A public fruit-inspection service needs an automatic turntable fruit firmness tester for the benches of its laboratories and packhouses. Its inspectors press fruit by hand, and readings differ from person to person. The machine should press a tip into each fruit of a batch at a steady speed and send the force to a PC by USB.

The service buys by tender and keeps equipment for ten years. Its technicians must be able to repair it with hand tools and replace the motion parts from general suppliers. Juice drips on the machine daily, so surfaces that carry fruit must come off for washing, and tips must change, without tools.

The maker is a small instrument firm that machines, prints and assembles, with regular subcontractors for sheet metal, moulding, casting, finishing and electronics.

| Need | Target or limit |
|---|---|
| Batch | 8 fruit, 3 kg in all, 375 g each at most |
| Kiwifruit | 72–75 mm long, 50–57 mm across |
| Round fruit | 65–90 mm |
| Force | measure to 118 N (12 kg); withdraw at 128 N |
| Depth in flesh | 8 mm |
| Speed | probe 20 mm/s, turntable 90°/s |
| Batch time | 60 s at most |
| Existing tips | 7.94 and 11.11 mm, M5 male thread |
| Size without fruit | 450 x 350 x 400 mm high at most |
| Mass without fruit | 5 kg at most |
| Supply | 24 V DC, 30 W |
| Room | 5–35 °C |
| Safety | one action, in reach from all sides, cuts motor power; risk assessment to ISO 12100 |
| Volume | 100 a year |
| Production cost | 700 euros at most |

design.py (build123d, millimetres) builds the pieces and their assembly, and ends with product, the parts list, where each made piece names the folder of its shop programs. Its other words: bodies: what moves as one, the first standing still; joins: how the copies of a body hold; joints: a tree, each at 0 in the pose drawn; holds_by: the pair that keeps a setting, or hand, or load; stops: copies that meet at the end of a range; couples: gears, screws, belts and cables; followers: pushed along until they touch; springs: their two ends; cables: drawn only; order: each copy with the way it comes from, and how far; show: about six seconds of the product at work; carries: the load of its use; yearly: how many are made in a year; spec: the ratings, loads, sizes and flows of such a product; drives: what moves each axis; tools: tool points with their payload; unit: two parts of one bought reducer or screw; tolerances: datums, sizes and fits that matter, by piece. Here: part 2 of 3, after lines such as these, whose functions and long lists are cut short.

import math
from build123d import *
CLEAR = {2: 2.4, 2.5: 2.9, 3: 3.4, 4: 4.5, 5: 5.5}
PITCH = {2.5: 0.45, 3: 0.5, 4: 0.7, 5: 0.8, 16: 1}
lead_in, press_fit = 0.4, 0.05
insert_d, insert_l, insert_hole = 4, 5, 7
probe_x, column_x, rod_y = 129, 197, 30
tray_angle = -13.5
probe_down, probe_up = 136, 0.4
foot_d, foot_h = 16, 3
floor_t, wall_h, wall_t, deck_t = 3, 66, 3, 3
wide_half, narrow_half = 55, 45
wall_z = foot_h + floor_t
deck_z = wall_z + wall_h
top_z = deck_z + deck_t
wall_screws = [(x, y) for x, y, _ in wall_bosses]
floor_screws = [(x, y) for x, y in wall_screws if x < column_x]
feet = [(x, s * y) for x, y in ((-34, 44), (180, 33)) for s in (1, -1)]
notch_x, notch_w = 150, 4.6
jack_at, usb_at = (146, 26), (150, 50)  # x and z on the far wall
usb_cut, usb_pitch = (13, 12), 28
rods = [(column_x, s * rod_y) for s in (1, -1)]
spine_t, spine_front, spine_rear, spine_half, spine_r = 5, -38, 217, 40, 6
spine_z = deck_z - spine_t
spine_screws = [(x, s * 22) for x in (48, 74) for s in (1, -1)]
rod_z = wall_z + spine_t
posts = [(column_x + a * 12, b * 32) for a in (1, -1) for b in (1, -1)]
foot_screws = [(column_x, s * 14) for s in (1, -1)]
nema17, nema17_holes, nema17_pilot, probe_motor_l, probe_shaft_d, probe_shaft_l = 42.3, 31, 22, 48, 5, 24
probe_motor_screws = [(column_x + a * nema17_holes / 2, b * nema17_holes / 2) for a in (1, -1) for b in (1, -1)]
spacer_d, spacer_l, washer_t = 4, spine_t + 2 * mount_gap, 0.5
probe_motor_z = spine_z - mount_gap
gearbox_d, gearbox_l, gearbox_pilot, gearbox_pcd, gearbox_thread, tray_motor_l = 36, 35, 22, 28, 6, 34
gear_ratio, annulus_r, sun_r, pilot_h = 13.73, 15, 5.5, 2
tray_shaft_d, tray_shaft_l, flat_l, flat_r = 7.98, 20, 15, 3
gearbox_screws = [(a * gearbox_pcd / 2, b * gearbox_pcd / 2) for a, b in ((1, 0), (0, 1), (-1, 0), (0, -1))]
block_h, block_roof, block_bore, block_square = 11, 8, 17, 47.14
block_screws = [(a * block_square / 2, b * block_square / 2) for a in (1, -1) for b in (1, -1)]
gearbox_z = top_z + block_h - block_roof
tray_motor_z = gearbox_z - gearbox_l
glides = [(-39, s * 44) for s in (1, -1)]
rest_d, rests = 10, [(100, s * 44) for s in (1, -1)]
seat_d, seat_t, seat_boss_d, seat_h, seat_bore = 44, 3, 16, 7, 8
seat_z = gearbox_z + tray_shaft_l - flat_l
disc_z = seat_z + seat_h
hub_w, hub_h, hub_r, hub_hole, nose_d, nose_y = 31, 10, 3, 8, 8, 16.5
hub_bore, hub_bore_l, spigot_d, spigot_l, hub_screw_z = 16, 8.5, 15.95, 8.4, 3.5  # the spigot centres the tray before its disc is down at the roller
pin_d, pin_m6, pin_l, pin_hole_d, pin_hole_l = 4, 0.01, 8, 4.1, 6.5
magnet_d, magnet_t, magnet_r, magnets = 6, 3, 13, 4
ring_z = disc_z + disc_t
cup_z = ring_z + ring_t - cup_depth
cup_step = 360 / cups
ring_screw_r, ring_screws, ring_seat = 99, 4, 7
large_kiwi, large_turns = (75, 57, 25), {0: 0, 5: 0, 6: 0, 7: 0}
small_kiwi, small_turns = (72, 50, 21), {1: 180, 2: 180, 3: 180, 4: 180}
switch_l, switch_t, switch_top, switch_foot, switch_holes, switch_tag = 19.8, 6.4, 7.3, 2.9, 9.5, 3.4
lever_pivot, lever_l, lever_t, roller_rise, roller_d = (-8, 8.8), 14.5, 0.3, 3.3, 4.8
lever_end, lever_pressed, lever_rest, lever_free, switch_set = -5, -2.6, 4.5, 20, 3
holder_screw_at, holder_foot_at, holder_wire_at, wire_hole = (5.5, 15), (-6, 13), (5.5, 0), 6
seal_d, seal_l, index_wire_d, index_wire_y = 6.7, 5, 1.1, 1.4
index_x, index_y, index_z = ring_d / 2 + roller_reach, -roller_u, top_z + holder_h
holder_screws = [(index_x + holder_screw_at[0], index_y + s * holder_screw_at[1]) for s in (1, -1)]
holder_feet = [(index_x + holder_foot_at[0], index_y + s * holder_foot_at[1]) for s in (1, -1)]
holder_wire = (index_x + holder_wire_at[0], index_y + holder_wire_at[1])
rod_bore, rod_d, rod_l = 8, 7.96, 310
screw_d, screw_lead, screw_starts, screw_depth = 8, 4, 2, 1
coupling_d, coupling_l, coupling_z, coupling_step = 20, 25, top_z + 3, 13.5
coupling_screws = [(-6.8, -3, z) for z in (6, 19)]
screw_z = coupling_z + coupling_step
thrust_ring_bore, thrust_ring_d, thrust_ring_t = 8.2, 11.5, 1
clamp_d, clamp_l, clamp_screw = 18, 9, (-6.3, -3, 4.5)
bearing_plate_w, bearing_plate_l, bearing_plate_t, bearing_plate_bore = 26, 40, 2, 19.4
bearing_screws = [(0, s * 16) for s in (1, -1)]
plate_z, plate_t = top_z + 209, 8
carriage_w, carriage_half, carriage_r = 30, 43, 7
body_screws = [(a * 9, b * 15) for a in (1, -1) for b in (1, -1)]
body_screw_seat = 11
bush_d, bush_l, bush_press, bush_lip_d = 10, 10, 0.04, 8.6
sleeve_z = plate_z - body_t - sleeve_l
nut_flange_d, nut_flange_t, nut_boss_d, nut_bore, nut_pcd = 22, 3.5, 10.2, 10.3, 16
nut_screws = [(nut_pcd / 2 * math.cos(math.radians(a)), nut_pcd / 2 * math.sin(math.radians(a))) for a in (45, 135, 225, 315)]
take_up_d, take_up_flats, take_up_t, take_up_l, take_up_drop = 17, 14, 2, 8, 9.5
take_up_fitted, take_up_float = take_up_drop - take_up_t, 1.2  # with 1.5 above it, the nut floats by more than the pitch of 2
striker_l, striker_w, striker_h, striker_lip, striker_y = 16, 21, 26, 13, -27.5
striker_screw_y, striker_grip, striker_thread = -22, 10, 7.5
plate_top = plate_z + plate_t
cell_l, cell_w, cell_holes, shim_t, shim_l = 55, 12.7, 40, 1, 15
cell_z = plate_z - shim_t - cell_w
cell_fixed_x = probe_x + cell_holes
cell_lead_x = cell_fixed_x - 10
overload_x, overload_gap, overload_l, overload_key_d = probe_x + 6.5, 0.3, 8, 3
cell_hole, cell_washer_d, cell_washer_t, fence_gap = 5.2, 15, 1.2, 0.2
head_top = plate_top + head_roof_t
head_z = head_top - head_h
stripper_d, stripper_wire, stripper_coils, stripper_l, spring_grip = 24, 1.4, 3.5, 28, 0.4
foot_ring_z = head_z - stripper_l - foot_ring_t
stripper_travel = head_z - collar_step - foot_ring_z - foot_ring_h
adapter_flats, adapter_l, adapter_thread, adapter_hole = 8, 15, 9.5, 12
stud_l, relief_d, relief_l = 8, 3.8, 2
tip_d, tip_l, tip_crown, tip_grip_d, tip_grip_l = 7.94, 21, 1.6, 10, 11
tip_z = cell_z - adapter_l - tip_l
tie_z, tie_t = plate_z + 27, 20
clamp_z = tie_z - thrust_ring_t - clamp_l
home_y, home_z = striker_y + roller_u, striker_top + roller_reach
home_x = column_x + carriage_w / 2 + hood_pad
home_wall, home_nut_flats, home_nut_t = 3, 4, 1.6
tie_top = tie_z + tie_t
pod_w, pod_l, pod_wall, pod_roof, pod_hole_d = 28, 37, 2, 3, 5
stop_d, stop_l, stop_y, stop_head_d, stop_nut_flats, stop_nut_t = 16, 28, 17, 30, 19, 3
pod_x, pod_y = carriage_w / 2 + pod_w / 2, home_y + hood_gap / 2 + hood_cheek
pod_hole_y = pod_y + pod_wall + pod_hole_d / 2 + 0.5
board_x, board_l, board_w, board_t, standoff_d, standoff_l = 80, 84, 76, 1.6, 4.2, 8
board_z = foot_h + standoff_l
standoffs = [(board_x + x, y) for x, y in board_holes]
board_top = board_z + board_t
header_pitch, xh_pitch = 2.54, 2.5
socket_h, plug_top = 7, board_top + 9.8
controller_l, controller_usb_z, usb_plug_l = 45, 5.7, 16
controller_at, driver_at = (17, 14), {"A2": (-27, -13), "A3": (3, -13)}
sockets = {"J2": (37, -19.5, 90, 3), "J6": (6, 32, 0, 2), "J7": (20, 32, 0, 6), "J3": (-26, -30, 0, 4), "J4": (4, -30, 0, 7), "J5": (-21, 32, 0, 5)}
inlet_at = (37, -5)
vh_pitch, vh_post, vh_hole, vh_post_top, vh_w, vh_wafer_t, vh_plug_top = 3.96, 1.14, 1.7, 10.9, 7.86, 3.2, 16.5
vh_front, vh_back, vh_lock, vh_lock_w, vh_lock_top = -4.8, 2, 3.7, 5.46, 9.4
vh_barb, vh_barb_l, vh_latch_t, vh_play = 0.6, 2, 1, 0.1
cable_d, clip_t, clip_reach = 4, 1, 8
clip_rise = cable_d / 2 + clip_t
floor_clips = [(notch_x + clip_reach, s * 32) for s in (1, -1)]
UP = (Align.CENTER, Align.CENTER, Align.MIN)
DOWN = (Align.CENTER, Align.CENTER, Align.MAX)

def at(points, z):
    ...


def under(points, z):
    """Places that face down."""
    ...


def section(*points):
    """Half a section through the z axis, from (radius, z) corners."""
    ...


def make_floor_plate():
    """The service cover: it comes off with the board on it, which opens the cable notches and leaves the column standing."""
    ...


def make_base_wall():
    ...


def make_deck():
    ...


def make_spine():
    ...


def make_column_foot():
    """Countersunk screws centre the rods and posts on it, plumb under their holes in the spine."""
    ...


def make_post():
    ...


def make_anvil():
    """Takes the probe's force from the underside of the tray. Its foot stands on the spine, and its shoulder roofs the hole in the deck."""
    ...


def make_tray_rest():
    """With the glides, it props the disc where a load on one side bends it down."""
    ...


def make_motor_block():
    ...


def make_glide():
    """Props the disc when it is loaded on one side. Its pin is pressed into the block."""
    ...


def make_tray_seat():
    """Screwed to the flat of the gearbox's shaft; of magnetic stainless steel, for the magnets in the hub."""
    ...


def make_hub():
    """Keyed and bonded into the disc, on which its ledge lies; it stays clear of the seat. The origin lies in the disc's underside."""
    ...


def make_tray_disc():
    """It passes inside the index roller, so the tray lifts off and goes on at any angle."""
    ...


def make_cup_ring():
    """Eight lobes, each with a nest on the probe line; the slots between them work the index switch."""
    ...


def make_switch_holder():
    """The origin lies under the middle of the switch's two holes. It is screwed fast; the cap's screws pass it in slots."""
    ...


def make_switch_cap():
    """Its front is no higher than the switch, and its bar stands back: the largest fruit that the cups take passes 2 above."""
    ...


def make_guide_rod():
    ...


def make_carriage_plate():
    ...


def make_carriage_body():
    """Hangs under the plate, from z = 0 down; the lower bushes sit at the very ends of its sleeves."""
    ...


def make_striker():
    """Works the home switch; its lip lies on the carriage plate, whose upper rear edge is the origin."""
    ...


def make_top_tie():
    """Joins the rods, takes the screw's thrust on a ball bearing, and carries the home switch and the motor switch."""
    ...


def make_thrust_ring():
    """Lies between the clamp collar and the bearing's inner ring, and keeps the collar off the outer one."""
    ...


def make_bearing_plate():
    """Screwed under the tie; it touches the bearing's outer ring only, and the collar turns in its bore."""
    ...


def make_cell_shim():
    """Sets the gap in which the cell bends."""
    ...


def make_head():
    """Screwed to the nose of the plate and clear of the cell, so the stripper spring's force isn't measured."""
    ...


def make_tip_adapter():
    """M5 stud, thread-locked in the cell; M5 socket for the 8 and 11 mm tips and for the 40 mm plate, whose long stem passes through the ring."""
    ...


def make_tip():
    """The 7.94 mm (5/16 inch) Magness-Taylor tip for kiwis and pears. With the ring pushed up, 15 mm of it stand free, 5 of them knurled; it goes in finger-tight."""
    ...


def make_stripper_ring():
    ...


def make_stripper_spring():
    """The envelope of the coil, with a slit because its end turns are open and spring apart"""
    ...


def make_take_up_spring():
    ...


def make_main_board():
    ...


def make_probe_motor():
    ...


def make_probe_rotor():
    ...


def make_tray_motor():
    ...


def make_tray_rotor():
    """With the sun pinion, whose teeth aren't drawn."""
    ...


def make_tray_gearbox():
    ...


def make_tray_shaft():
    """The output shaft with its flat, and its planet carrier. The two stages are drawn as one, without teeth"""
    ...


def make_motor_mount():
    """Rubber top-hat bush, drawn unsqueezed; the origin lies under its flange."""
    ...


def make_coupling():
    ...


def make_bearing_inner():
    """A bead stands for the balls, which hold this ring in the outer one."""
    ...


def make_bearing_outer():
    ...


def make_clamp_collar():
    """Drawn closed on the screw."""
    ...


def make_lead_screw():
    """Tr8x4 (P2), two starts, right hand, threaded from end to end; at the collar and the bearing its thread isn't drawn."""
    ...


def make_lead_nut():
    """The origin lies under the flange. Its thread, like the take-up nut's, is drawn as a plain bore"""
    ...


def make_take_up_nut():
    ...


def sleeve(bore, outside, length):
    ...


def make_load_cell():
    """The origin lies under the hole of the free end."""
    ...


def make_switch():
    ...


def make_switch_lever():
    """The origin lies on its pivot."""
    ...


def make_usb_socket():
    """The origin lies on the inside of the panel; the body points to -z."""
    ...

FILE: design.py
def make_controller():
    """Dual-core module on two pin strips, with its radio can and the USB-C receptacle toward +x."""
    with BuildPart() as p:
        with GridLocations(0, 6 * header_pitch, 1, 2):
            Box(15 * header_pitch, header_pitch, 2.5, align=UP)
        with Locations((0, 0, 2.5)):
            Box(controller_l - 2, 18, board_t, align=UP)
        with Locations((-12, 0, 2.5 + board_t)):
            Box(14.3, 10.4, 1.9, align=UP)
        with BuildSketch(Plane.YZ.offset(controller_l / 2)):
            with Locations((0, controller_usb_z)):
                RectangleRounded(9, 3.3, 1.3)
                RectangleRounded(8.3, 2.5, 1, mode=Mode.SUBTRACT)
        extrude(amount=-7.3)
    return p.part


def make_usb_plug():
    with BuildPart() as p:
        with BuildSketch(Plane.YZ):
            RectangleRounded(11, 6, 2.5)
        extrude(amount=usb_plug_l)
        with BuildSketch(Plane.YZ):
            RectangleRounded(8.3 + press_fit, 2.5 + press_fit, 1)
        extrude(amount=-6.5)
    return p.part


def make_driver():
    """Stepper driver on its two socket strips, with a finned heat sink."""
    with BuildPart() as p:
        with GridLocations(0, 5 * header_pitch, 1, 2):
            Box(8 * header_pitch, header_pitch, 11, align=UP)
        with Locations((0, 0, 11)):
            Box(8 * header_pitch, 6 * header_pitch, board_t, align=UP)
        with Locations((1.5, 0, 11 + board_t)):
            Box(9, 9, 2.5, align=UP)
            with GridLocations(2, 0, 5, 1):
                Box(1, 9, 8, align=UP)
    return p.part


def plug_plan(ways, tight=0):
    """JST XH: the two ribs on one side key the plug."""
    with BuildSketch() as plan:
        Rectangle((ways - 1) * xh_pitch + 3.2 + tight, 4.1 + tight)
        with Locations((0, 2.05)), GridLocations((ways - 1) * xh_pitch, 0, 2, 1):
            Rectangle(1, 1.65)
    return plan.sketch


def make_socket(ways):
    with BuildPart() as p:
        Box((ways - 1) * xh_pitch + 4.9, 5.75, socket_h, align=UP)
        extrude(Pos(0, 0, 2) * plug_plan(ways), socket_h, mode=Mode.SUBTRACT)
    return p.part


def make_plug(ways):
    with BuildPart() as p:
        extrude(Pos(0, 0, 2) * plug_plan(ways, press_fit), plug_top - board_top - 2)
        with Locations((0, 0, plug_top - board_top)):
            Box((ways - 1) * xh_pitch + 4.8, 4.1, 1, align=DOWN)
    return p.part


def make_inlet_header():
    """JST B2P-VH: two square posts in a wafer, and the wall with the barb for the plug's latch."""
    wall, catch = vh_lock - vh_barb, vh_lock_top - vh_barb_l
    with BuildPart() as p:
        with Locations((0, (vh_front + vh_back) / 2, 0)):
            Box(vh_w, vh_back - vh_front, vh_wafer_t, align=UP)
        with GridLocations(vh_pitch, 0, 2, 1):
            Box(vh_post, vh_post, vh_post_top, align=UP)
        chamfer(p.edges().group_by(Axis.Z)[-1], 0.3)
        with BuildSketch(Plane.YZ):
            Polygon((vh_back, 0), (wall, 0), (wall, catch), (vh_lock, catch), (wall, vh_lock_top), (vh_back, vh_lock_top), align=None)
        extrude(amount=vh_lock_w / 2, both=True)
    return p.part


def make_inlet_plug():
    """JST VHR-2N, in the header's coordinates: its contacts grip the posts, and its latch hooks under the barb."""
    back, arm, hook, catch = vh_back - vh_play, vh_lock + vh_play, vh_lock - vh_barb + vh_play, vh_lock_top - vh_barb_l - vh_play
    root, tip = vh_plug_top - 2 * vh_latch_t, catch - vh_barb_l
    with BuildPart() as p:
        with Locations((0, (vh_front + back) / 2, vh_wafer_t)):
            Box(vh_w, back - vh_front, vh_plug_top - vh_wafer_t, align=UP)
        with GridLocations(vh_pitch, 0, 2, 1):
            Box(vh_post - press_fit, vh_post - press_fit, vh_post_top + 1, align=UP, mode=Mode.SUBTRACT)
        with BuildSketch(Plane.YZ):
            Polygon(
                (back, root), (arm, root), (arm, catch), (hook, catch), (arm, tip),
                (arm + vh_latch_t, tip), (arm + vh_latch_t, vh_plug_top), (back, vh_plug_top), align=None,
            )
        extrude(amount=vh_lock_w / 2, both=True)
    return p.part


def make_jack():
    with BuildPart() as p:
        revolve(section((0, -13), (3.25, -13), (3.25, -8), (4, -8), (4, 0), (5, 0), (5, 2), (2.85, 2), (2.85, -7), (1, -7), (1, 0), (0, 0)))
    return p.part


def make_stop_button():
    """The origin lies on the panel, through which the barrel and its two solder tags pass."""
    r, head = stop_d / 2, stop_head_d / 2
    with BuildPart() as p:
        revolve(section((0, -stop_l), (r, -stop_l), (r, 0), (10, 0), (10, 7), (head, 9), (head, 17), (head - 3, 20), (0, 20)))
        with Locations((0, 0, -stop_l)), GridLocations(6, 0, 2, 1):
            Box(2.8, 0.8, 6, align=DOWN)
    return p.part


def make_cable_clip(screw_size):
    """The origin lies under its screw; the cable runs along y through the loop at -x."""
    with BuildPart() as p:
        with BuildSketch(Plane.XZ):
            with Locations((-clip_reach, 0)):
                Rectangle(clip_reach + 4.5, 2 * clip_t, align=Align.MIN)
            with Locations((-clip_reach, clip_rise)):
                Circle(clip_rise)
                Circle(cable_d / 2, mode=Mode.SUBTRACT)
        extrude(amount=4.5, both=True)
        Hole(CLEAR[screw_size] / 2)
    return p.part


def make_grommet():
    """A ribbed sleeve that lines the wire hole of the spine; the origin lies on its flange."""
    r = (wire_hole + press_fit) / 2
    with BuildPart() as p:
        revolve(section((2.2, -1), (r + 1.5, -1), (r + 1.5, 0), (r, 0), (r, spine_t - 0.5), (r - 0.4, spine_t), (2.2, spine_t)))
    return p.part


def make_wire_seal():
    """Closes the holder's shaft round the two wires, so that no juice runs into the base; the origin lies on its top."""
    with BuildPart() as p:
        Cylinder(seal_d / 2, seal_l, align=DOWN)
        chamfer(p.edges().sort_by(Axis.Z)[0], 0.6)
        with GridLocations(0, 2 * index_wire_y, 1, 2):
            Hole(index_wire_d / 2)
    return p.part


def make_kiwi(kiwi_l, kiwi_d, kiwi_end_r):
    """Lies along x, with the stem at +x: a barrel arc between two round ends."""
    centre = kiwi_l / 2 - kiwi_end_r
    sag = kiwi_d / 2 - kiwi_end_r
    lean = 2 * math.atan(sag / centre)
    x, y = centre + kiwi_end_r * math.sin(lean), kiwi_end_r * math.cos(lean)
    with BuildPart() as p:
        with BuildSketch():
            with BuildLine():
                TangentArc((-kiwi_l / 2, 0), (-x, y), tangent=(0, 1))
                ThreePointArc((-x, y), (0, kiwi_d / 2), (x, y))
                TangentArc((kiwi_l / 2, 0), (x, y), tangent=(0, 1))
                Line((kiwi_l / 2, 0), (-kiwi_l / 2, 0))
            make_face()
        revolve(axis=Axis.X)
        with Locations(Location((kiwi_l / 2 - 1.5, 0, 0), (0, 90, 0))):
            Cylinder(4.5, 3, align=UP, mode=Mode.SUBTRACT)
            Cone(3, 2, 1.5, align=UP)
    return p.part


# Standard parts


def screw(d, length, head_d, head_h, key, kind="cap", cross=False):
    """The origin lies under the head, or on top of a countersunk one; the shank points to -z."""
    r, head = d / 2, head_d / 2
    crown = {
        "cap": [(r, 0), (head, 0), (head, 0.9 * head_h), (0.9 * head, head_h), (0, head_h)],
        "round": [(r, 0), (head, 0), (head, 0.2 * head_h), (0.8 * head, 0.65 * head_h), (0.45 * head, head_h), (0, head_h)],
        "sunk": [(r, -head_h), (head, 0), (0, 0)],
        "set": [(r, 0), (0, 0)],
    }[kind]
    with BuildPart() as p:
        revolve(section((0, -length), (0.77 * r, -length), (r, 0.12 * d - length), *crown))
        with BuildSketch(Plane.XY.offset(crown[-1][1])):
            if cross:
                Rectangle(key, key / 4)
                Rectangle(key / 4, key)
            else:
                RegularPolygon(key / 2, 6, major_radius=False)
        extrude(amount=-0.45 * d, mode=Mode.SUBTRACT)
    return p.part


def cap_screw(d, length):
    return screw(d, length, *{2: (3.8, 2, 1.5), 3: (5.5, 3, 2.5), 5: (8.5, 5, 4)}[d])


def button_screw(d, length):
    return screw(d, length, *{3: (5.7, 1.65, 2), 4: (7.6, 2.2, 2.5)}[d], "round")


def pan_screw(d, length):
    return screw(d, length, *{2.5: (5, 2.1, 2.8), 3: (5.6, 2.4, 3.2)}[d], "round", cross=True)


def sunk_screw(d, length):
    return screw(d, length, *{3: (6.72, 1.86, 2), 4: (8.96, 2.48, 2.5)}[d], "sunk")


def nut(d, flats, height):
    with BuildPart() as p:
        with BuildSketch():
            RegularPolygon(flats / 2, 6, major_radius=False)
            Circle(d / 2, mode=Mode.SUBTRACT)
        extrude(amount=height)
    return p.part


def make_lock_nut():
    with BuildPart() as p:
        add(nut(3, 5.5, 2.4))
        with Locations((0, 0, 2.4)):
            Cone(2.6, 2.2, 1.6, align=UP)
        Hole(3 / 2)
    return p.part


def make_insert():
    with BuildPart() as p:
        Cylinder(insert_d / 2, insert_l, align=DOWN)
        Hole(3 / 2)
    return p.part


def peg(d, length):
    with BuildPart() as p:
        Cylinder(d / 2, length, align=UP)
        chamfer(p.edges().filter_by(GeomType.CIRCLE), 0.3)
    return p.part


def make_foot():
    with BuildPart() as p:
        Cone(foot_d / 2 - 1.3, foot_d / 2, foot_h, align=DOWN)
    return p.part


# Places of the sub-assemblies
TRAY = Location((0, 0, 0), tray_angle)
COLUMN = Location((column_x, 0, 0))
COUPLING = COLUMN * Pos(0, 0, coupling_z)
CLAMP = COLUMN * Location((0, 0, clamp_z), -90)
INDEX = Location((index_x, index_y, index_z), 90)
HOME = Plane((home_x, home_y, home_z), x_dir=(0, -1, 0), z_dir=(1, 0, 0)).location
LEVER = Location((*lever_pivot, switch_t / 2), lever_pressed)
STOP = Location((column_x + pod_x, stop_y, tie_top))
BOARD = Location((board_x, 0, board_top))
INLET = BOARD * Pos(*inlet_at)
usb_plug_at = (board_x + controller_at[0] + controller_l / 2, controller_at[1], board_top + controller_usb_z)


def socket_places(ways):
    return [BOARD * Location((x, y, 0), turn) for x, y, turn, n in sockets.values() if n == ways]


def in_cups(kiwi, turns):
    """Each kiwi lies level on the floor of its nest."""
    return [TRAY * Location((0, 0, cup_z), (cup + 0.5) * cup_step) * Location((probe_x, 0, kiwi[1] / 2), turn) for cup, turn in turns.items()]


def far_wall(spot, inside=False):
    """A place on the far wall whose z points out of the base."""
    return Location((spot[0], narrow_half - wall_t * inside, spot[1]), (-90, 0, 0))


if __name__ == "__main__":
    insert, bush, switch, lever = make_insert(), sleeve(rod_bore + bush_press, bush_d + bush_press, bush_l), make_switch(), make_switch_lever()
    foot, post, rod, glide, clip = make_foot(), make_post(), make_guide_rod(), make_glide(), make_cable_clip(3)
    m3x8, m4x20, m3_washer, mount = button_screw(3, 8), button_screw(4, 20), sleeve(3.2, 7, washer_t), make_motor_mount()
    sunk_m4x12, magnet = sunk_screw(4, 12), peg(magnet_d, magnet_t)
    ring_spots = [TRAY * spot for spot in PolarLocations(ring_screw_r, ring_screws)]
    tie_spots = [Location((*spot, tie_top + rise)) for spot, rise in zip(rods, (0, 2 * clip_t))]
    assembly = Compound(children=[
        Location((0, 0, foot_h)) * make_floor_plate(),  # Floor plate-1
        *[spot * foot for spot in at(feet, foot_h)],  # Foot
        *[spot * sleeve(3, standoff_d, standoff_l) for spot in at(standoffs, foot_h)],  # Standoff
        Location((board_x, 0, board_z)) * make_main_board(),  # Main board-1
        *[spot * pan_screw(3, 6) for spot in at(standoffs, board_z + board_t)],  # Board screw
        BOARD * Pos(*controller_at) * make_controller(),  # Controller-1
        Location(usb_plug_at) * make_usb_plug(),  # USB plug-1
        *[BOARD * Pos(*spot) * make_driver() for spot in driver_at.values()],  # Stepper driver
        *[spot * make_socket(2) for spot in socket_places(2)],  # Two-way socket
        *[spot * make_socket(3) for spot in socket_places(3)],  # Three-way socket
        *[spot * make_socket(4) for spot in socket_places(4)],  # Four-way socket
        *[spot * make_socket(5) for spot in socket_places(5)],  # Five-way socket
        *[spot * make_socket(6) for spot in socket_places(6)],  # Six-way socket
        *[spot * make_socket(7) for spot in socket_places(7)],  # Seven-way socket
        INLET * make_inlet_header(),  # Inlet header-1
        *[spot * make_plug(2) for spot in socket_places(2)],  # Two-way plug
        *[spot * make_plug(3) for spot in socket_places(3)],  # Three-way plug
        *[spot * make_plug(4) for spot in socket_places(4)],  # Four-way plug
        *[spot * make_plug(5) for spot in socket_places(5)],  # Five-way plug
        *[spot * make_plug(6) for spot in socket_places(6)],  # Six-way plug
        *[spot * make_plug(7) for spot in socket_places(7)],  # Seven-way plug
        INLET * make_inlet_plug(),  # Inlet plug-1
        *[spot * clip for spot in at(floor_clips, wall_z)],  # Cable clip
        *[spot * button_screw(3, 5) for spot in at(floor_clips, wall_z + 2 * clip_t)],  # Clip screw
        Location((0, 0, wall_z)) * make_base_wall(),  # Base wall-1
        *[spot * insert for spot in under(floor_screws, wall_z) + at(wall_screws, deck_z)],  # Wall insert
        *[spot * m3x8 for spot in under(floor_screws + foot_screws, foot_h)],  # Floor screw
        far_wall(jack_at) * make_jack(),  # Supply socket-1
        far_wall(jack_at, True) * Pos(0, 0, -4) * nut(8, 13, 4),  # Socket nut-1
        far_wall(usb_at, True) * make_usb_socket(),  # USB socket-1
        *[far_wall(usb_at) * Pos(s * usb_pitch / 2, 0, 0) * m3x8 for s in (1, -1)],  # USB screw
        Location((0, 0, spine_z)) * make_spine(),  # Spine-1
        Location((*holder_wire, spine_z)) * make_grommet(),  # Grommet-1
        *[spot * post for spot in at(posts, rod_z)],  # Post
        *[spot * sunk_m4x12 for spot in at(posts, deck_z)],  # Post screw
        Location((0, 0, wall_z)) * make_column_foot(),  # Column foot-1
        *[spot * sunk_m4x12 for spot in under(posts + rods, wall_z)],  # Frame screw
        Location((0, 0, deck_z)) * make_deck(),  # Deck-1
        *[spot * m3x8 for spot in at(wall_screws, top_z)],  # Deck screw
        *[spot * pan_screw(2.5, 8) for spot in at(spine_screws, top_z)],  # Spine screw
        Location((probe_x, 0, deck_z)) * make_anvil(),  # Anvil-1
        under([(probe_x, 0)], spine_z)[0] * button_screw(4, 14),  # Anvil screw-1
        *[spot * make_tray_rest() for spot in at(rests, top_z)],  # Tray rest
        *[spot * button_screw(3, 10) for spot in under(rests, deck_z)],  # Rest screw
        Location((0, 0, top_z)) * make_motor_block(),  # Motor block-1
        *[spot * m4x20 for spot in at(block_screws, top_z + block_h)],  # Block screw
        *[spot * glide for spot in at(glides, top_z + block_h)],  # Glide
        Location((0, 0, gearbox_z)) * make_tray_gearbox(),  # Tray gearbox-1
        Location((0, 0, tray_motor_z)) * make_tray_motor(),  # Tray motor-1
        Location((0, 0, tray_motor_z)) * make_tray_rotor(),  # Tray rotor-1
        TRAY * Pos(0, 0, gearbox_z) * make_tray_shaft(),  # Tray shaft-1
        *[spot * sunk_screw(3, 12) for spot in at(gearbox_screws, top_z + block_h)],  # Gearbox screw
        TRAY * Pos(0, 0, seat_z) * make_tray_seat(),  # Tray seat-1
        TRAY * Pos(0, 0, disc_z) * make_hub(),  # Hub-1
        *[TRAY * spot * Pos(0, 0, disc_z) * magnet for spot in PolarLocations(magnet_r, magnets, 45)],  # Hub magnet
        TRAY * Pos(0, nose_y, disc_z - seat_t) * peg(pin_d + pin_m6, pin_l),  # Drive pin-1
        TRAY * Location((flat_r + 4, 0, disc_z + hub_screw_z), (0, 90, 0)) * screw(4, 4, 4, 0, 2, "set"),  # Hub screw-1
        TRAY * Pos(0, 0, disc_z) * make_tray_disc(),  # Tray disc-1
        TRAY * Pos(0, 0, ring_z) * make_cup_ring(),  # Cup ring-1
        *[spot * Pos(0, 0, ring_z + ring_seat) * pan_screw(3, 16) for spot in ring_spots],  # Ring screw
        *[spot * Location((0, 0, disc_z), (180, 0, 0)) * make_lock_nut() for spot in ring_spots],  # Ring nut
        *[spot * make_kiwi(*large_kiwi) for spot in in_cups(large_kiwi, large_turns)],  # Large kiwi
        *[spot * make_kiwi(*small_kiwi) for spot in in_cups(small_kiwi, small_turns)],  # Small kiwi
        Location((index_x, index_y, top_z)) * make_switch_holder(),  # Switch holder-1
        *[spot * insert for spot in under(holder_feet, top_z)],  # Holder insert
        *[spot * button_screw(3, 12) for spot in under(holder_feet, spine_z)],  # Holder foot screw
        Location((*holder_wire, index_z)) * make_wire_seal(),  # Wire seal-1
        Location((index_x, index_y, index_z)) * make_switch_cap(),  # Switch cap-1
        *[spot * insert for spot in under(holder_screws, index_z)],  # Cap insert
        *[spot * m3_washer for spot in under(holder_screws, spine_z)],  # Holder washer
        *[spot * cap_screw(3, 30) for spot in under(holder_screws, spine_z - washer_t)],  # Holder screw
        INDEX * switch,  # Index switch-1
        INDEX * LEVER * lever,  # Index lever-1
        COLUMN * Location((0, 0, probe_motor_z), 180) * make_probe_motor(),  # Probe motor-1
        COLUMN * Pos(0, 0, probe_motor_z) * make_probe_rotor(),  # Probe rotor-1
        *[spot * mount for spot in at(probe_motor_screws, deck_z) + under(probe_motor_screws, spine_z)],  # Motor mount
        *[spot * sleeve(3.1, spacer_d, spacer_l) for spot in at(probe_motor_screws, probe_motor_z)],  # Mount spacer
        *[spot * m3_washer for spot in at(probe_motor_screws, probe_motor_z + spacer_l)],  # Mount washer
        *[spot * button_screw(3, 14) for spot in at(probe_motor_screws, probe_motor_z + spacer_l + washer_t)],  # Motor screw
        COUPLING * make_coupling(),  # Coupling-1
        *[COUPLING * Location(spot, (90, 0, 0)) * cap_screw(3, 8) for spot in coupling_screws],  # Coupling screw
        COLUMN * Pos(0, 0, screw_z) * make_lead_screw(),  # Lead screw-1
        *[spot * rod for spot in at(rods, rod_z)],  # Guide rod
        COLUMN * Pos(0, 0, plate_z) * make_carriage_plate(),  # Carriage plate-1
        COLUMN * Pos(0, 0, plate_z) * make_carriage_body(),  # Carriage body-1
        *[spot * bush for spot in at(rods, plate_top - bush_l) + at(rods, sleeve_z)],  # Bush
        *[COLUMN * spot * cap_screw(3, 16) for spot in under(body_screws, plate_z - body_screw_seat)],  # Body screw
        COLUMN * Pos(0, 0, plate_top) * make_lead_nut(),  # Lead nut-1
        *[COLUMN * spot * button_screw(3, 10) for spot in at(nut_screws, plate_top + nut_flange_t)],  # Nut screw
        COLUMN * Pos(0, 0, plate_z - take_up_drop) * make_take_up_nut(),  # Take-up nut-1
        COLUMN * Pos(0, 0, plate_z - take_up_fitted) * make_take_up_spring(),  # Take-up spring-1
        COLUMN * Pos(carriage_w / 2, striker_y, plate_top) * make_striker(),  # Striker-1
        COLUMN * Location((carriage_w / 2 + striker_grip, striker_screw_y, plate_z + plate_t / 2), (0, 90, 0)) * cap_screw(3, 16),  # Striker screw-1
        Location((cell_fixed_x, 0, plate_z - shim_t)) * make_cell_shim(),  # Cell shim-1
        Location((probe_x, 0, cell_z)) * make_load_cell(),  # Load cell-1
        Location((cell_fixed_x, 0, plate_top)) * sleeve(5.3, cell_washer_d, cell_washer_t),  # Cell washer-1
        Location((cell_fixed_x, 0, plate_top + cell_washer_t)) * cap_screw(5, 20),  # Cell screw-1
        Location((overload_x, 0, cell_z + cell_w + overload_gap + overload_l)) * screw(4, overload_l, 4, 0, 2, "set"),  # Overload screw-1
        Location((probe_x, 0, head_z)) * make_head(),  # Head-1
        Location((probe_x, 0, head_top)) * button_screw(4, 12),  # Head screw-1
        Location((probe_x, 0, cell_z - adapter_l)) * make_tip_adapter(),  # Tip adapter-1
        Location((probe_x, 0, tip_z)) * make_tip(),  # Tip-1
        Location((probe_x, 0, head_z - stripper_l)) * make_stripper_spring(),  # Stripper spring-1
        Location((probe_x, 0, foot_ring_z)) * make_stripper_ring(),  # Stripper ring-1
        COLUMN * Pos(0, 0, tie_z) * make_top_tie(),  # Top tie-1
        CLAMP * make_clamp_collar(),  # Clamp collar-1
        CLAMP * Location(clamp_screw, (90, 0, 0)) * cap_screw(3, 8),  # Collar screw-1
        COLUMN * Pos(0, 0, tie_z - thrust_ring_t) * make_thrust_ring(),  # Thrust ring-1
        COLUMN * Pos(0, 0, tie_z) * make_bearing_inner(),  # Bearing inner ring-1
        COLUMN * Pos(0, 0, tie_z) * make_bearing_outer(),  # Bearing outer ring-1
        *[COLUMN * spot * insert for spot in under(bearing_screws, tie_z)],  # Bearing insert
        COLUMN * Pos(0, 0, tie_z - bearing_plate_t) * make_bearing_plate(),  # Bearing plate-1
        *[COLUMN * spot * m3x8 for spot in under(bearing_screws, tie_z - bearing_plate_t)],  # Bearing screw
        STOP * make_stop_button(),  # Motor switch-1
        STOP * Pos(0, 0, -pod_roof - stop_nut_t) * nut(stop_d, stop_nut_flats, stop_nut_t),  # Stop nut-1
        Location((*rods[1], tie_top), 180) * make_cable_clip(4),  # Tie clip-1
        *[spot * sleeve(4.3, 9, 0.8) for spot in tie_spots],  # Tie washer
        *[spot * Pos(0, 0, 0.8) * m4x20 for spot in tie_spots],  # Tie screw
        HOME * switch,  # Home switch-1
        HOME * LEVER * lever,  # Home lever-1
        *[HOME * Pos(s * switch_holes / 2, 0, switch_t) * cap_screw(2, 12) for s in (1, -1)],  # Switch screw
        *[HOME * Location((s * switch_holes / 2, 0, -home_wall - home_nut_t), 90) * nut(2, home_nut_flats, home_nut_t) for s in (1, -1)],  # Switch nut
    ])


def copies(name, last, first=1):
    return [f"{name}-{k}" for k in range(first, last + 1)]


def one(*names):
    return [f"{name}-1" for name in names]


def put(what, way, travel=30):
    return {"put": [what] if isinstance(what, str) else what, "from": list(way), "travel": travel}


def made(folder, material, finish, **more):
    return {"folder": folder, "material": material, "finish": finish, **more}


def bought(name, finish, material, grams, **more):
    return {"bought": name, "finish": finish, "material": material, "grams": grams, **more}


def stainless(name):
    return {"bought": name, "finish": "stainless steel"}


def thread(d, start, end, male=False):
    return {"male": male, "d": d, "pitch": PITCH[d], "from": list(start), "to": list(end)}


def cable(d, finish, *points):
    """Each point is a place and a heading, on the frame unless a body is named before them."""
    return {"d": d, "finish": finish, "through": [[p[0] if len(p) == 3 else "frame", list(p[-2]), list(p[-1])] for p in points]}


def test_stroke(cup, turning, seconds):
    """Index a cup under the probe, come down until the ring lies on the skin, 0.9 under the crown, press, and let go."""
    crown = cup_z + (large_kiwi if cup in large_turns else small_kiwi)[1]
    tip_contact, ring_contact = crown - tip_z, crown - 0.9 - foot_ring_z
    return [
        {"move": {"tray": 360 - (cup + 0.5) * cup_step - tray_angle}, "seconds": turning},
        {"move": {"probe": ring_contact}, "seconds": seconds},
        {"move": {"probe": tip_contact, "stripper": ring_contact - tip_contact}, "seconds": 0.3},
        {"move": {"probe": ring_contact, "stripper": 0}, "seconds": 0.2},
        {"move": {"probe": index_height}, "seconds": 0.3},
    ]


def pair(d, finishes, route):
    """Two wires side by side; route gives the points of the one on side +1 or -1."""
    return [cable(d, finish, *route(side)) for side, finish in zip((1, -1), finishes)]


def from_plug(ref, side=0):
    """The middle of an XH plug's top, or the way next to it on side +1 or -1."""
    x, y, turn, ways = sockets[ref]
    return tuple((BOARD * Location((x, y, 0), turn) * Pos(side * (1 + ways % 2) * xh_pitch / 2, 0, plug_top - board_top)).position), ABOVE


def from_inlet(side):
    return tuple((INLET * Pos(side * vh_pitch / 2, 0, vh_plug_top)).position), ABOVE


def tag(switch, side):
    """The end of one of a switch's two outer solder tags."""
    return tuple((switch * Pos(8 * side, -switch_foot - switch_tag, switch_t / 2)).position)


ABOVE, BELOW, NEAR, FAR, FRONT, REAR = (0, 0, 1), (0, 0, -1), (0, -1, 0), (0, 1, 0), (-1, 0, 0), (1, 0, 0)
HUB_SIDE = (math.cos(math.radians(tray_angle)), math.sin(math.radians(tray_angle)), 0)
WHITE, GREY, BLUE = "#f0f0ea plastic", "#74777a plastic", "#66788f plastic"
TRAY_DRIVE = "NEMA 17 stepper motor 17HS13-0404S-PG14, 24 V 0.4 A 0.26 N m, with 13.73:1 planetary gearbox for 3 N m"
PROBE_DRIVE = "NEMA 17 stepper motor MS17HD6P4150, 24 V 1.5 A 0.62 N m, 48 long"
SCREW_SET = "plain lead screw Tr8x4 with flanged nut, sawn to 226"
# Between fruits the ring rises to 15 over the largest
index_height = cup_z + large_kiwi[1] + 15 - foot_ring_z
# Where the four cores of the column's cable part, in the base and over the tie
base_split, top_split = (133, -1, 27), (214, -10, tie_top + 11)
index_pivot, home_pivot = (INDEX * LEVER).position, (HOME * LEVER).position
clip_z, tie_clip_z, cell_lead_z = wall_z + clip_rise, tie_top + clip_rise, cell_z + cell_w / 2
kiwis = copies("Large kiwi", len(large_turns)) + copies("Small kiwi", len(small_turns))
xh_sockets = one("Two-way socket", "Three-way socket", "Four-way socket", "Five-way socket", "Six-way socket", "Seven-way socket")
xh_plugs = [name.replace("socket", "plug") for name in xh_sockets]
soldered = ["Controller-1", *copies("Stepper driver", 2), *xh_sockets, "Inlet header-1"]
SWITCH = "roller lever microswitch SS-5GL2, 5 A"
STOP_BUTTON = "latching emergency-stop button for a 16 mm hole, twist to release, 24 V 3 A"
BALL_BEARING = "deep-groove ball bearing 8 x 22 x 7, type 608"

product = {
    "name": "Turntable fruit firmness tester",
    "yearly": 100,
    "pieces": {
        "Floor plate": made("floor_plate", "aluminium 5052-H32", "white paint"),
        "Base wall": made("base_wall", "PA12", "#5c5e5c plastic"),  # sintered, being too long for the filament bed
        "Deck": made("deck", "acrylic", WHITE),
        "Spine": made("spine", "aluminium 6061-T6", "aluminium"),
        "Column foot": made("column_foot", "aluminium 6061-T6", "aluminium"),
        "Post": made("post", "aluminium 6061-T6", "aluminium"),
        "Anvil": made("anvil", "acetal (POM)", WHITE),
        "Tray rest": made("tray_rest", "acetal (POM)", WHITE),
        "Motor block": made("motor_block", "PETG", WHITE),
        "Glide": made("glide", "acetal (POM)", WHITE),
        "Tray seat": made("tray_seat", "stainless steel 430", "stainless steel"),
        "Hub": made("hub", "PETG", BLUE),
        "Tray disc": made("tray_disc", "acrylic", "clear"),
        "Cup ring": made("cup_ring", "PA12", GREY),  # sintered, being too wide for the filament bed
        "Switch holder": made("switch_holder", "PETG", WHITE),
        "Switch cap": made("switch_cap", "PETG", WHITE),
        "Guide rod": made("guide_rod", "stainless steel 420", "stainless steel"),
        "Carriage plate": made("carriage_plate", "aluminium 6061-T6", "aluminium"),
        "Carriage body": made("carriage_body", "PETG", GREY),
        "Striker": made("striker", "PETG", WHITE),
        "Top tie": made("top_tie", "PETG", "#b9bab2 plastic"),
        "Thrust ring": made("thrust_ring", "stainless steel 304", "stainless steel"),
        "Bearing plate": made("bearing_plate", "aluminium 5052-H32", "aluminium"),
        "Cell shim": made("cell_shim", "stainless steel 304", "stainless steel"),
        "Head": made("head", "PETG", BLUE),
        "Tip adapter": made("tip_adapter", "stainless steel 303", "stainless steel", threads=[thread(5, (0, 0, 0), (0, 0, adapter_thread)), thread(5, (0, 0, adapter_l + relief_l), (0, 0, adapter_l + stud_l), True)]),

        "Tip": made("tip", "stainless steel 316", "stainless steel", threads=[thread(5, (0, 0, tip_l + relief_l), (0, 0, tip_l + stud_l), True)]),
        "Stripper ring": made("stripper_ring", "acetal (POM)", WHITE),
        "Stripper spring": made("stripper_spring", "stainless steel 304", "stainless steel", flexible=True),
        "Take-up spring": made("take_up_spring", "stainless steel 304", "stainless steel"),
        "Main board": made("main_board", "FR4", "green plastic"),
        "Tray gearbox": bought(TRAY_DRIVE, "steel", "steel", 190, threads=[thread(3, (x, y, 0), (x, y, -gearbox_thread)) for x, y in gearbox_screws]),
        "Tray motor": bought(TRAY_DRIVE, "black paint", "steel", 175),
        "Tray rotor": bought(TRAY_DRIVE, "steel", "steel", 55),
        "Tray shaft": bought(TRAY_DRIVE, "steel", "steel", 70),
        "Probe motor": bought(PROBE_DRIVE, "black paint", "steel", 300, threads=[thread(3, (x - column_x, y, 0), (x - column_x, y, -5.5)) for x, y in probe_motor_screws]),
        "Probe rotor": bought(PROBE_DRIVE, "steel", "steel", 90),
        "Motor mount": bought("silicone top-hat vibration bush, 30 Shore A, bore 4, neck 5.5 x 2, flange 8 x 3", "black rubber", "silicone", 0.2),
        "Mount spacer": bought("spacer tube 3.1 x 4 x 10", "stainless steel", "stainless steel", 0.4),
        "Coupling": bought("rigid clamp coupling 5 to 8, 20 x 25", "aluminium", "aluminium", 17, threads=[thread(3, (x, 0.5, z), (x, 7, z)) for x, _, z in coupling_screws]),
        "Clamp collar": bought("one-piece clamp collar 8, 18 x 9", "stainless steel", "stainless steel", 13, threads=[thread(3, (clamp_screw[0], 0.5, clamp_screw[2]), (clamp_screw[0], 5.5, clamp_screw[2]))]),
        "Lead screw": bought(SCREW_SET, "stainless steel", "stainless steel", 69),
        "Lead nut": bought(SCREW_SET, "brass", "brass", 12),
        "Take-up nut": bought("anti-backlash nut Tr8x4", "brass", "brass", 4),
        "Bush": bought("self-lubricating PTFE-lined bronze bush ISO 3547, 8 x 10 x 10", "bronze", "bronze", 2),
        "Load cell": bought("bending beam load cell 20 kg, 55 x 12.7 x 12.7", "aluminium", "aluminium", 20, threads=[thread(5, (x, 0, 0), (x, 0, cell_w)) for x in (0, cell_holes)]),
        "Index switch": bought(SWITCH, "black plastic", "PBT", 1.4),
        "Index lever": bought(SWITCH, "stainless steel", "stainless steel", 0.3),
        "Home switch": bought(SWITCH, "black plastic", "PBT", 1.4),
        "Home lever": bought(SWITCH, "stainless steel", "stainless steel", 0.3),
        "USB socket": bought("USB-B panel socket with lead", "black plastic", "PVC", 12, threads=[thread(3, (s * usb_pitch / 2, 0, 0), (s * usb_pitch / 2, 0, -6)) for s in (1, -1)]),
        "USB plug": bought("USB-C plug on the panel socket's lead", "black plastic", "PVC", 2),
        "Controller": bought("dual-core ESP32 module, Nano pattern, 9 V 0.5 W", "#14606e plastic", "FR4", 7),
        "Stepper driver": bought("DRV8825 stepper driver module 24 V 2.2 A with heat sink", "#5a3a8c plastic", "FR4", 5),
        "Two-way socket": bought("JST B2B-XH-A socket, 3 A", WHITE, "PA6", 0.3),
        "Three-way socket": bought("JST B3B-XH-A socket, 3 A", WHITE, "PA6", 0.4),
        "Four-way socket": bought("JST B4B-XH-A socket, 3 A", WHITE, "PA6", 0.5),
        "Five-way socket": bought("JST B5B-XH-A socket, 3 A", WHITE, "PA6", 0.6),
        "Six-way socket": bought("JST B6B-XH-A socket, 3 A", WHITE, "PA6", 0.7),
        "Seven-way socket": bought("JST B7B-XH-A socket, 3 A", WHITE, "PA6", 0.8),
        "Inlet header": bought("JST B2P-VH header, 10 A", WHITE, "PA6", 0.6),
        "Two-way plug": bought("JST XHP-2 plug, 3 A", WHITE, "PA6", 0.2),
        "Three-way plug": bought("JST XHP-3 plug, 3 A", WHITE, "PA6", 0.3),
        "Four-way plug": bought("JST XHP-4 plug, 3 A", WHITE, "PA6", 0.4),
        "Five-way plug": bought("JST XHP-5 plug, 3 A", WHITE, "PA6", 0.5),
        "Six-way plug": bought("JST XHP-6 plug, 3 A", WHITE, "PA6", 0.6),
        "Seven-way plug": bought("JST XHP-7 plug, 3 A", WHITE, "PA6", 0.7),
        "Inlet plug": bought("JST VHR-2N plug, 10 A", WHITE, "PA6", 0.8),
        "Cable clip": bought("nylon P-clip for 4 mm cable, M3", WHITE, "PA6", 0.3),
        "Tie clip": bought("nylon P-clip for 4 mm cable, M4", WHITE, "PA6", 0.3),
        "Grommet": bought("sleeve grommet for a 6 mm hole", "black rubber", "rubber", 0.1),
        "Wire seal": bought("two-wire silicone seal for a 6 mm hole", "grey rubber", "silicone", 0.2),
        "Large kiwi": bought("large kiwi fruit", "#8f6a38 plastic", "fruit", 135, prop=True),
        "Small kiwi": bought("small kiwi fruit", "#8f6a38 plastic", "fruit", 100, prop=True),
        "Supply socket": {"bought": "JACK 5.5x2.1"},
        "Socket nut": {"bought": "ISO4035 M8x1"},
        "Motor switch": bought(STOP_BUTTON, "#c0281e plastic", "PBT", 20, threads=[thread(stop_d, (0, 0, -pod_roof), (0, 0, -12), True)]),
        "Stop nut": bought(STOP_BUTTON, "black plastic", "PA6", 1, threads=[thread(stop_d, (0, 0, 0), (0, 0, stop_nut_t))]),
        # One bearing, drawn as two rings, with a bead for its balls
        "Bearing inner ring": bought(BALL_BEARING, "steel", "steel", 5),
        "Bearing outer ring": bought(BALL_BEARING, "steel", "steel", 7),
        "Hub magnet": {"bought": "MAGNET 6x3"},
        "Drive pin": stainless("ISO2338 4x8"),
        "Foot": {"bought": "FOOT 16x3"},
        "Standoff": {"bought": "STANDOFF M3x8"},
        **{name: {"bought": "INSERT M3x5"} for name in ("Wall insert", "Holder insert", "Cap insert", "Bearing insert")},
        **{name: stainless("ISO7380 M3x8") for name in ("Floor screw", "Deck screw", "USB screw", "Bearing screw")},
        **{name: stainless("ISO10642 M4x12") for name in ("Post screw", "Frame screw")},
        **{name: stainless("ISO4762 M3x16") for name in ("Body screw", "Striker screw")},
        **{name: stainless("ISO7380 M3x10") for name in ("Nut screw", "Rest screw")},
        "Anvil screw": stainless("ISO7380 M4x14"),
        "Tie screw": stainless("ISO7380 M4x20"),
        "Block screw": {"bought": "ISO7380 M4x20", "finish": "blackened steel"},
        "Holder foot screw": stainless("ISO7380 M3x12"),
        "Head screw": stainless("ISO7380 M4x12"),
        "Motor screw": {"bought": "ISO7380 M3x14", "finish": "blackened steel"},
        "Mount washer": {"bought": "ISO7089 M3", "finish": "blackened steel"},
        "Gearbox screw": stainless("ISO10642 M3x12"),
        "Ring nut": stainless("ISO10511 M3"),
        "Board screw": stainless("ISO7045 M3x6"),
        "Clip screw": stainless("ISO7380 M3x5"),
        "Spine screw": stainless("ISO7045 M2.5x8"),
        "Hub screw": stainless("ISO4026 M4x4"),  # with a locking patch, as have the frame, motor, tie, nut, cell and overload screws
        "Overload screw": stainless("ISO4026 M4x8"),
        "Ring screw": stainless("ISO7045 M3x16"),
        "Holder screw": stainless("ISO4762 M3x30"),
        "Coupling screw": {"bought": "ISO4762 M3x8"},
        "Collar screw": stainless("ISO4762 M3x8"),
        "Cell screw": stainless("ISO4762 M5x20"),
        "Cell washer": bought("wide washer ISO 7093, 5.3 x 15 x 1.2", "stainless steel", "stainless steel", 1.4),
        "Tie washer": stainless("ISO7089 M4"),
        "Holder washer": stainless("ISO7089 M3"),
        "Switch screw": stainless("ISO4762 M2x12"),
        "Switch nut": stainless("ISO4032 M2"),
    },
    "bodies": {
        "frame": ["Floor plate-1"],
        "tray": [
            *one("Tray shaft", "Tray seat", "Drive pin", "Hub screw", "Hub", "Tray disc", "Cup ring"),
            *copies("Hub magnet", magnets), *copies("Ring screw", 4), *copies("Ring nut", 4), *kiwis,
        ],
        "tray rotor": ["Tray rotor-1"],
        "screw": [*one("Probe rotor", "Coupling", "Lead screw", "Clamp collar", "Collar screw", "Thrust ring", "Bearing inner ring"), *copies("Coupling screw", 2)],
        "carriage": [
            *one("Carriage plate", "Carriage body", "Lead nut", "Take-up nut", "Take-up spring", "Striker", "Striker screw", "Cell shim", "Load cell"),
            *one("Cell washer", "Cell screw", "Overload screw", "Head", "Head screw", "Tip adapter", "Tip", "Stripper spring"),
            *copies("Bush", 4), *copies("Body screw", 4), *copies("Nut screw", 4),
        ],
        "stripper": ["Stripper ring-1"],
        "index lever": ["Index lever-1"],
        "home lever": ["Home lever-1"],
    },
    "joins": [
        *[[name, "Floor plate-1", "glue"] for name in copies("Foot", 4)],
        *[[name, "Floor plate-1", "press"] for name in copies("Standoff", 4)],
        *[[name, "Motor block-1", "press"] for name in copies("Glide", 2)],
        # The knurled inserts are melted in
        *[[name, "Base wall-1", "press"] for name in copies("Wall insert", 8)],
        *[[name, "Switch holder-1", "press"] for name in copies("Holder insert", 2)],
        *[[name, "Switch cap-1", "press"] for name in copies("Cap insert", 2)],
        *[[name, "Top tie-1", "press"] for name in copies("Bearing insert", 2)],
        # Of a driver only the socket strips are soldered, and the module pulls out of them
        *[[name, "Main board-1", "solder"] for name in soldered],
        # The XH plugs latch by their own ribs and pull out by hand
        *[[plug, socket, "press"] for plug, socket in zip(xh_plugs, xh_sockets)],
        ["Inlet plug-1", "Inlet header-1", "snap"],
        ["USB plug-1", "Controller-1", "press"],
        ["Grommet-1", "Spine-1", "press"],
        ["Wire seal-1", "Switch holder-1", "press"],
        ["Coupling-1", "Probe rotor-1", "clamp"],
        ["Coupling-1", "Lead screw-1", "clamp"],
        ["Clamp collar-1", "Lead screw-1", "clamp"],
        *[[name, "Carriage plate-1", "press"] for name in copies("Bush", 2)],
        *[[name, "Carriage body-1", "press"] for name in copies("Bush", 4, 3)],
        # The spring's other end coil grips the ring in the same way
        ["Stripper spring-1", "Head-1", "clamp"],
        ["Drive pin-1", "Tray seat-1", "press"],
        ["Hub-1", "Tray disc-1", "glue"],
        *[[name, "Hub-1", "glue"] for name in copies("Hub magnet", magnets)],
        *[[name, "Tray seat-1", "magnet"] for name in copies("Hub magnet", magnets)],
        *[[name, "Cup ring-1", "rests"] for name in kiwis],
    ],
    "joints": [
        {"name": "tray", "type": "hinge", "on": "frame", "moves": "tray", "at": [0, 0, gearbox_z], "axis": [0, 0, 1]},
        {"name": "tray rotor", "type": "hinge", "on": "frame", "moves": "tray rotor", "at": [0, 0, tray_motor_z], "axis": [0, 0, 1]},
        {"name": "probe", "type": "slide", "on": "frame", "moves": "carriage", "at": [column_x, 0, plate_z], "axis": [0, 0, 1], "range": [-probe_down, probe_up]},
        {"name": "screw", "type": "hinge", "on": "frame", "moves": "screw", "at": [column_x, 0, probe_motor_z], "axis": [0, 0, 1]},
        # The ring has no lower stop: the spring carries it, and guides it until it is over the collar
        {"name": "stripper", "type": "slide", "on": "carriage", "moves": "stripper", "at": [probe_x, 0, foot_ring_z], "axis": [0, 0, 1], "range": [0, stripper_travel], "holds_by": "load"},
        {"name": "index lever", "type": "hinge", "on": "frame", "moves": "index lever", "at": list(index_pivot), "axis": [0, 0, 1], "range": [lever_end - lever_pressed, lever_rest - lever_pressed]},
        {"name": "home lever", "type": "hinge", "on": "frame", "moves": "home lever", "at": list(home_pivot), "axis": [1, 0, 0], "range": [lever_end - lever_pressed, lever_free - lever_pressed]},
    ],
    "stops": [
        {"joint": "probe", "at": probe_up, "between": ["Striker-1", "Top tie-1"]},
        {"joint": "probe", "at": -probe_down, "between": ["Carriage body-1", "Switch cap-1"]},
        {"joint": "index lever", "at": lever_rest - lever_pressed, "between": ["Index lever-1", "Switch holder-1"]},
        {"joint": "stripper", "at": stripper_travel, "between": ["Stripper ring-1", "Head-1"]},
    ],
    "couples": [
        {"follows": "tray rotor", "drive": "tray", "ratio": gear_ratio, "between": ["Tray rotor-1", "Tray shaft-1"], "unit": True},
        {"follows": "screw", "drive": "probe", "ratio": -360 / screw_lead, "between": ["Lead screw-1", "Lead nut-1"], "unit": True},
    ],
    "followers": [
        {"joint": "index lever", "between": ["Index lever-1", "Cup ring-1"], "toward": 1},
        {"joint": "home lever", "between": ["Home lever-1", "Striker-1"], "toward": 1},
    ],
    "springs": [{"copy": "Stripper spring-1", "from": ["stripper", [probe_x, 0, head_z - stripper_l]], "to": ["carriage", [probe_x, 0, head_z]]}],
    # Tray, with its driver set to 0.3 A: 0.125 N m running at 206 rpm x 13.73 x 0.81 = 1.4 N m, and 2.1 holding; 3 kg of fruit brought to speed in 0.15 s and
    # rubbing on the anvil ask 0.8. 200 x 8 x 13.73 = 21,970 steps a turn, counted anew from the edge of each lobe.
    # Probe, with its driver set to 1.35 A: 0.46 N m running up to 300 rpm, less 0.01 for the take-up nut, on a lead of 4 give 370 N at the nut with a thread friction
    # of 0.15 (52%), and 315 N with 0.2 (45%). 128 N at the tip, 8 N of the stripper and the bushes' friction ask 136 x (1 + 2 x 0.12 x 68 / 36) = 198 N, and 239 N
    # at a friction of 0.2: a reserve of 87%, and of 32% with both at their worst. 200 x 16 / 4 = 800 steps a mm; the rods' bending is taken off the depth by the measured force.
    "drives": [
        {"joint": "tray", "by": ["Tray motor-1", "Tray rotor-1"], "rated": 1.4, "peak": 2.1, "speed": 90},
        {"joint": "probe", "by": ["Probe motor-1", "Probe rotor-1"], "rated": 315, "peak": 370, "speed": 20},
    ],
    # The tip lifts nothing: its 12 kg are the force with which it presses
    "tools": [{"on": "Tip-1", "at": [probe_x, 0, tip_z], "payload_kg": 12}, {"on": "Tray disc-1", "at": [0, 0, ring_z], "payload_kg": 3}],
    # Rails: 24 V 3 A from the outside adapter, by the supply socket to J1, a 3 A fuse and a reverse diode; 9 V 1 A from U1 for the
    # controller; 3.3 V 0.1 A from the controller for the drivers' logic, the HX711 and the cell. The motor switch (J2), on top of the column, cuts the 24 V of both drivers, 1.4 A.
    # The controller reads that rail through R6 and R7, and each driver's fault line. If one drops, it disables both drivers and ends the run;
    # nothing moves until the PC starts a new one, which begins by raising the probe to its home switch.
    # Each driver has an enable line of its own, and gives its full current only while its axis works. Between moves the controller chops the tray's line,
    # which holds the tray on a full step with 0.12 A; the probe's driver is off while the tray turns, and both are off between runs.
    # Tray motor, 0.42 A peak: driver A2, J3. Probe motor, 1.9 A peak: driver A3, J4. Load cell, 3 mA: HX711, J5, with the screen on its fifth way. Index switch: J6. Home switch: J7. PC: USB.
    # Each switch carries 3.3 mA, and as it closes a capacitor sends 220 mA through its silver contacts, which keeps them clean. If a lobe fails to come, the probe stays up.
    # Each lead in the base is 120 longer than drawn, so that the floor can lie beside the machine
    "cables": [
        # Supply socket, 0.5 mm2
        *pair(1.6, ("black plastic", "red plastic"), lambda s: [
            from_inlet(s), ((129, -2 - 1.2 * s, 40), (1, 0.4, 0)), ((142 + 1.2 * s, 13, 33), (0.5, 1, -0.5)), ((jack_at[0] + 1.8 * s, narrow_half - 13, jack_at[1]), FAR)]),
        # USB
        cable(3, "black plastic", ((usb_plug_at[0] + usb_plug_l, *usb_plug_at[1:]), REAR), ((153, 8, 21), (0.7, -0.7, 0.35)), ((156, -3, 35), (-0.1, -0.1, 1)), ((151, 8, 49), (-0.2, 1, 0.25)), ((usb_at[0], narrow_half - wall_t - 20, usb_at[1]), FAR)),
        # Motors, four cores of 0.34 mm2 each
        cable(3, "black plastic", from_plug("J3"), ((60, -22, 36), (0.5, 1, 0.1)), ((58, -3, 35), (-0.6, 0.6, -0.6)), ((44, 0, 20), (-0.8, 0, -0.6)), ((nema17 / 2 + 3, 0, tray_motor_z - tray_motor_l + 4.5), FRONT)),
        cable(3, "black plastic", from_plug("J4"), ((97, -28, 42), (1, 0.3, 0.2)), ((130, -17, 44), (1, 0.2, -0.3)), ((155, -10, 24), (1, 0.4, -0.6)), ((column_x - nema17 / 2 - 3, 0, probe_motor_z - probe_motor_l + 4.5), (1, 0.3, 0))),
        # Index switch: up through the grommet, the deck, the holder and its seal
        *pair(index_wire_d, ("grey plastic", "grey plastic"), lambda s: [
            from_plug("J6", s), ((96 + s, 27, 42), (1, -0.6, 0.4)), ((130, 2 + 0.8 * s, 56), (1, -0.5, 0)), ((155, -6 + index_wire_y * s, 56), (1, -0.1, 0.1)),
            ((holder_wire[0], holder_wire[1] + index_wire_y * s, spine_z - 2), ABOVE), ((holder_wire[0], holder_wire[1] + index_wire_y * s, index_z), ABOVE),
            ((holder_wire[0] + 0.8, holder_wire[1] + 5 * s, index_z + 3.6), (0.1, s, 0)), (tag(INDEX, s), (0, s, -0.1))]),
        # Home switch and motor switch, four cores of 0.25 mm2: out at the near notch and up to the tie
        *pair(1.3, ("black plastic", "white plastic"), lambda s: [from_plug("J7", s), ((109 + s, 26, 33), (0.6, -1, 0)), ((122 + s, 7, 32), (0.8, -0.8, -0.2)), (base_split, (0.7, -0.4, -0.6))]),
        *pair(1.3, ("red plastic", "red plastic"), lambda s: [from_plug("J2", s), ((121 - 0.7 * s, -15 + s, 31 + 0.5 * s), (0.6, 0.8, 0.4)), ((128 - 0.7 * s, -6 + 0.7 * s, 31 + 0.5 * s), (0.7, 0.7, -0.3)), (base_split, (0.7, -0.4, -0.6))]),
        cable(cable_d, "white plastic", (base_split, (0.7, -0.4, -0.6)), ((146, -13, 12), (0.5, -0.7, -0.45)), ((notch_x, -27, clip_z), NEAR), ((notch_x, -narrow_half, clip_z), NEAR),
              ((162, -57, clip_z), REAR), ((196, -52, 16), (1, 0, 0.45)), ((226, -52, 53), (0.4, 0, 1)), ((233, -52, 94), ABOVE), ((229, -52, 189), (-0.03, 0, 1)), ((223, -52, 268), (-0.15, 0, 1)), ((208, -53, 316), (-0.25, 0.05, 1)),
              ((column_x + clip_reach, -39, tie_clip_z), FAR), ((column_x + clip_reach, -25, tie_clip_z), FAR), (top_split, (0.7, 0.5, 0.4))),
        *pair(1.3, ("black plastic", "white plastic"), lambda s: [(top_split, (0.7, 0.5, 0.4)), ((228, -14 - 2 * s, tie_top + 11), (0.3, -1, -1)), (tag(HOME, s), BELOW)]),
        *pair(1.3, ("red plastic", "red plastic"), lambda s: [
            (top_split, (0.7, 0.5, 0.4)), ((220 + 0.7 * s, -4, tie_top + 10), (0.4, 0.6, -0.7)), ((column_x + pod_x + 0.8 * s, pod_hole_y, tie_top), BELOW), ((column_x + pod_x + 0.8 * s, pod_hole_y, tie_top - 7), BELOW),
            ((column_x + pod_x + 3 * s, 4, tie_top - 27), (0, 0.3, -1)), ((column_x + pod_x + 3 * s, stop_y - 0.4, tie_top - 31), FAR)]),
        # Load cell, four screened cores: out at the far notch and in a free loop up to the carriage
        cable(cable_d, "white plastic", from_plug("J5"), ((70, 24, 40), (0.8, -0.6, 0.2)), ((100, 10, 42), (1, -0.3, -0.1)), ((125, 3.5, 22), (0.6, -0.1, -0.75)), ((143, 6, 10), (0.8, 0.8, -0.15)), ((notch_x, 27, clip_z), FAR), ((notch_x, narrow_half, clip_z), FAR),
              ((155, 62, 28), (0.3, 0.2, 1)), ((171, 58, 109), (0.05, -0.05, 1)), ((174, 50, 194), (0.02, -0.2, 1)), ("carriage", (cell_lead_x + 6, 32, 259), (-0.25, -0.2, 1)), ("carriage", (cell_lead_x, 16, cell_lead_z), NEAR), ("carriage", (cell_lead_x, cell_w / 2, cell_lead_z), NEAR)),
    ],
    "order": [
        put("Base wall-1", ABOVE),
        put(copies("Wall insert", 3), BELOW),
        put(copies("Wall insert", 8, 4), ABOVE),
        put("Supply socket-1", FAR),
        put(one("Socket nut", "USB socket"), NEAR),
        put(copies("USB screw", 2), FAR),
        {"group": "block", "steps": [put("Motor block-1", ABOVE), put(copies("Glide", 2), ABOVE)]},
        {"group": "holder", "steps": [put("Switch holder-1", ABOVE), put(copies("Holder insert", 2), BELOW), put("Wire seal-1", ABOVE)]},
        {"group": "cap", "steps": [put("Switch cap-1", ABOVE), put(copies("Cap insert", 2), BELOW)]},
        {"group": "deck", "steps": [
            put("Spine-1", ABOVE), put(["Grommet-1", *copies("Post", 4)], BELOW), put(copies("Post screw", 4), ABOVE), put("Deck-1", ABOVE), put(copies("Spine screw", 4), ABOVE),
            put(copies("Motor mount", 4), ABOVE), put(copies("Motor mount", 8, 5), BELOW), put(copies("Mount spacer", 4), ABOVE),
            put(one("Probe motor", "Probe rotor"), BELOW, 60), put(copies("Mount washer", 4), ABOVE), put(copies("Motor screw", 4), ABOVE),
            put("Anvil-1", ABOVE), put("Anvil screw-1", BELOW), put("@holder", ABOVE), put(copies("Holder foot screw", 2), BELOW),
            put(one("Index switch", "Index lever"), ABOVE), put("@cap", ABOVE), put(copies("Holder washer", 2), BELOW), put(copies("Holder screw", 2), BELOW, 45),
            put("@block", ABOVE), put(copies("Block screw", 4), ABOVE), put(copies("Tray rest", 2), ABOVE), put(copies("Rest screw", 2), BELOW),
            put(one("Tray gearbox", "Tray motor", "Tray rotor", "Tray shaft"), BELOW, 40), put(copies("Gearbox screw", 4), ABOVE),
        ]},
        put("@deck", ABOVE, 80),
        put(copies("Deck screw", 5), ABOVE),
        put("Column foot-1", BELOW),
        put(copies("Frame screw", 4), BELOW),
        put(copies("Guide rod", 2), ABOVE, 100),
        put(copies("Frame screw", 6, 5), BELOW),
        put("Coupling-1", ABOVE, 40),
        # Plate and body come as the numbered pair in which they were reamed; the upper bushes dowel them back into line
        {"group": "carriage", "steps": [
            put("Carriage body-1", ABOVE), put(copies("Bush", 4, 3), BELOW), put("Take-up nut-1", ABOVE), put("Take-up spring-1", ABOVE),
            put("Carriage plate-1", ABOVE), put(copies("Bush", 2), ABOVE), put(copies("Body screw", 4), BELOW, 45),
            put("Striker-1", REAR), put("Striker screw-1", REAR),
            put("Cell shim-1", BELOW, 40), put("Load cell-1", BELOW, 40), put("Cell washer-1", ABOVE), put("Cell screw-1", ABOVE),
            put("Overload screw-1", ABOVE), put("Head-1", FRONT, 40), put("Head screw-1", ABOVE), put("Tip adapter-1", BELOW, 40),
        ]},
        put("@carriage", ABOVE, 90),
        # The screw is turned in through the take-up nut, and the lead nut is run down until it lifts that nut off its floor
        put(one("Lead screw", "Lead nut"), ABOVE, 240),
        put(copies("Nut screw", 4), ABOVE),
        put("Clamp collar-1", ABOVE),
        put("Thrust ring-1", ABOVE),
        {"group": "tie", "steps": [
            put("Top tie-1", ABOVE), put(copies("Bearing insert", 2), BELOW), put(one("Bearing inner ring", "Bearing outer ring"), BELOW),
            put("Bearing plate-1", BELOW), put(copies("Bearing screw", 2), BELOW), put("Motor switch-1", ABOVE, 40), put("Stop nut-1", BELOW),
            put(copies("Switch nut", 2), ABOVE), put(one("Home switch", "Home lever"), REAR), put(copies("Switch screw", 2), REAR),
        ]},
        put("@tie", ABOVE, 40),
        put("Tie clip-1", ABOVE),
        put(copies("Tie washer", 2), ABOVE),
        put(copies("Tie screw", 2), ABOVE),
        put(copies("Coupling screw", 2), NEAR, 40),
        # The collar is clamped last, pushed up with its ring against the bearing
        put("Collar screw-1", FRONT, 40),
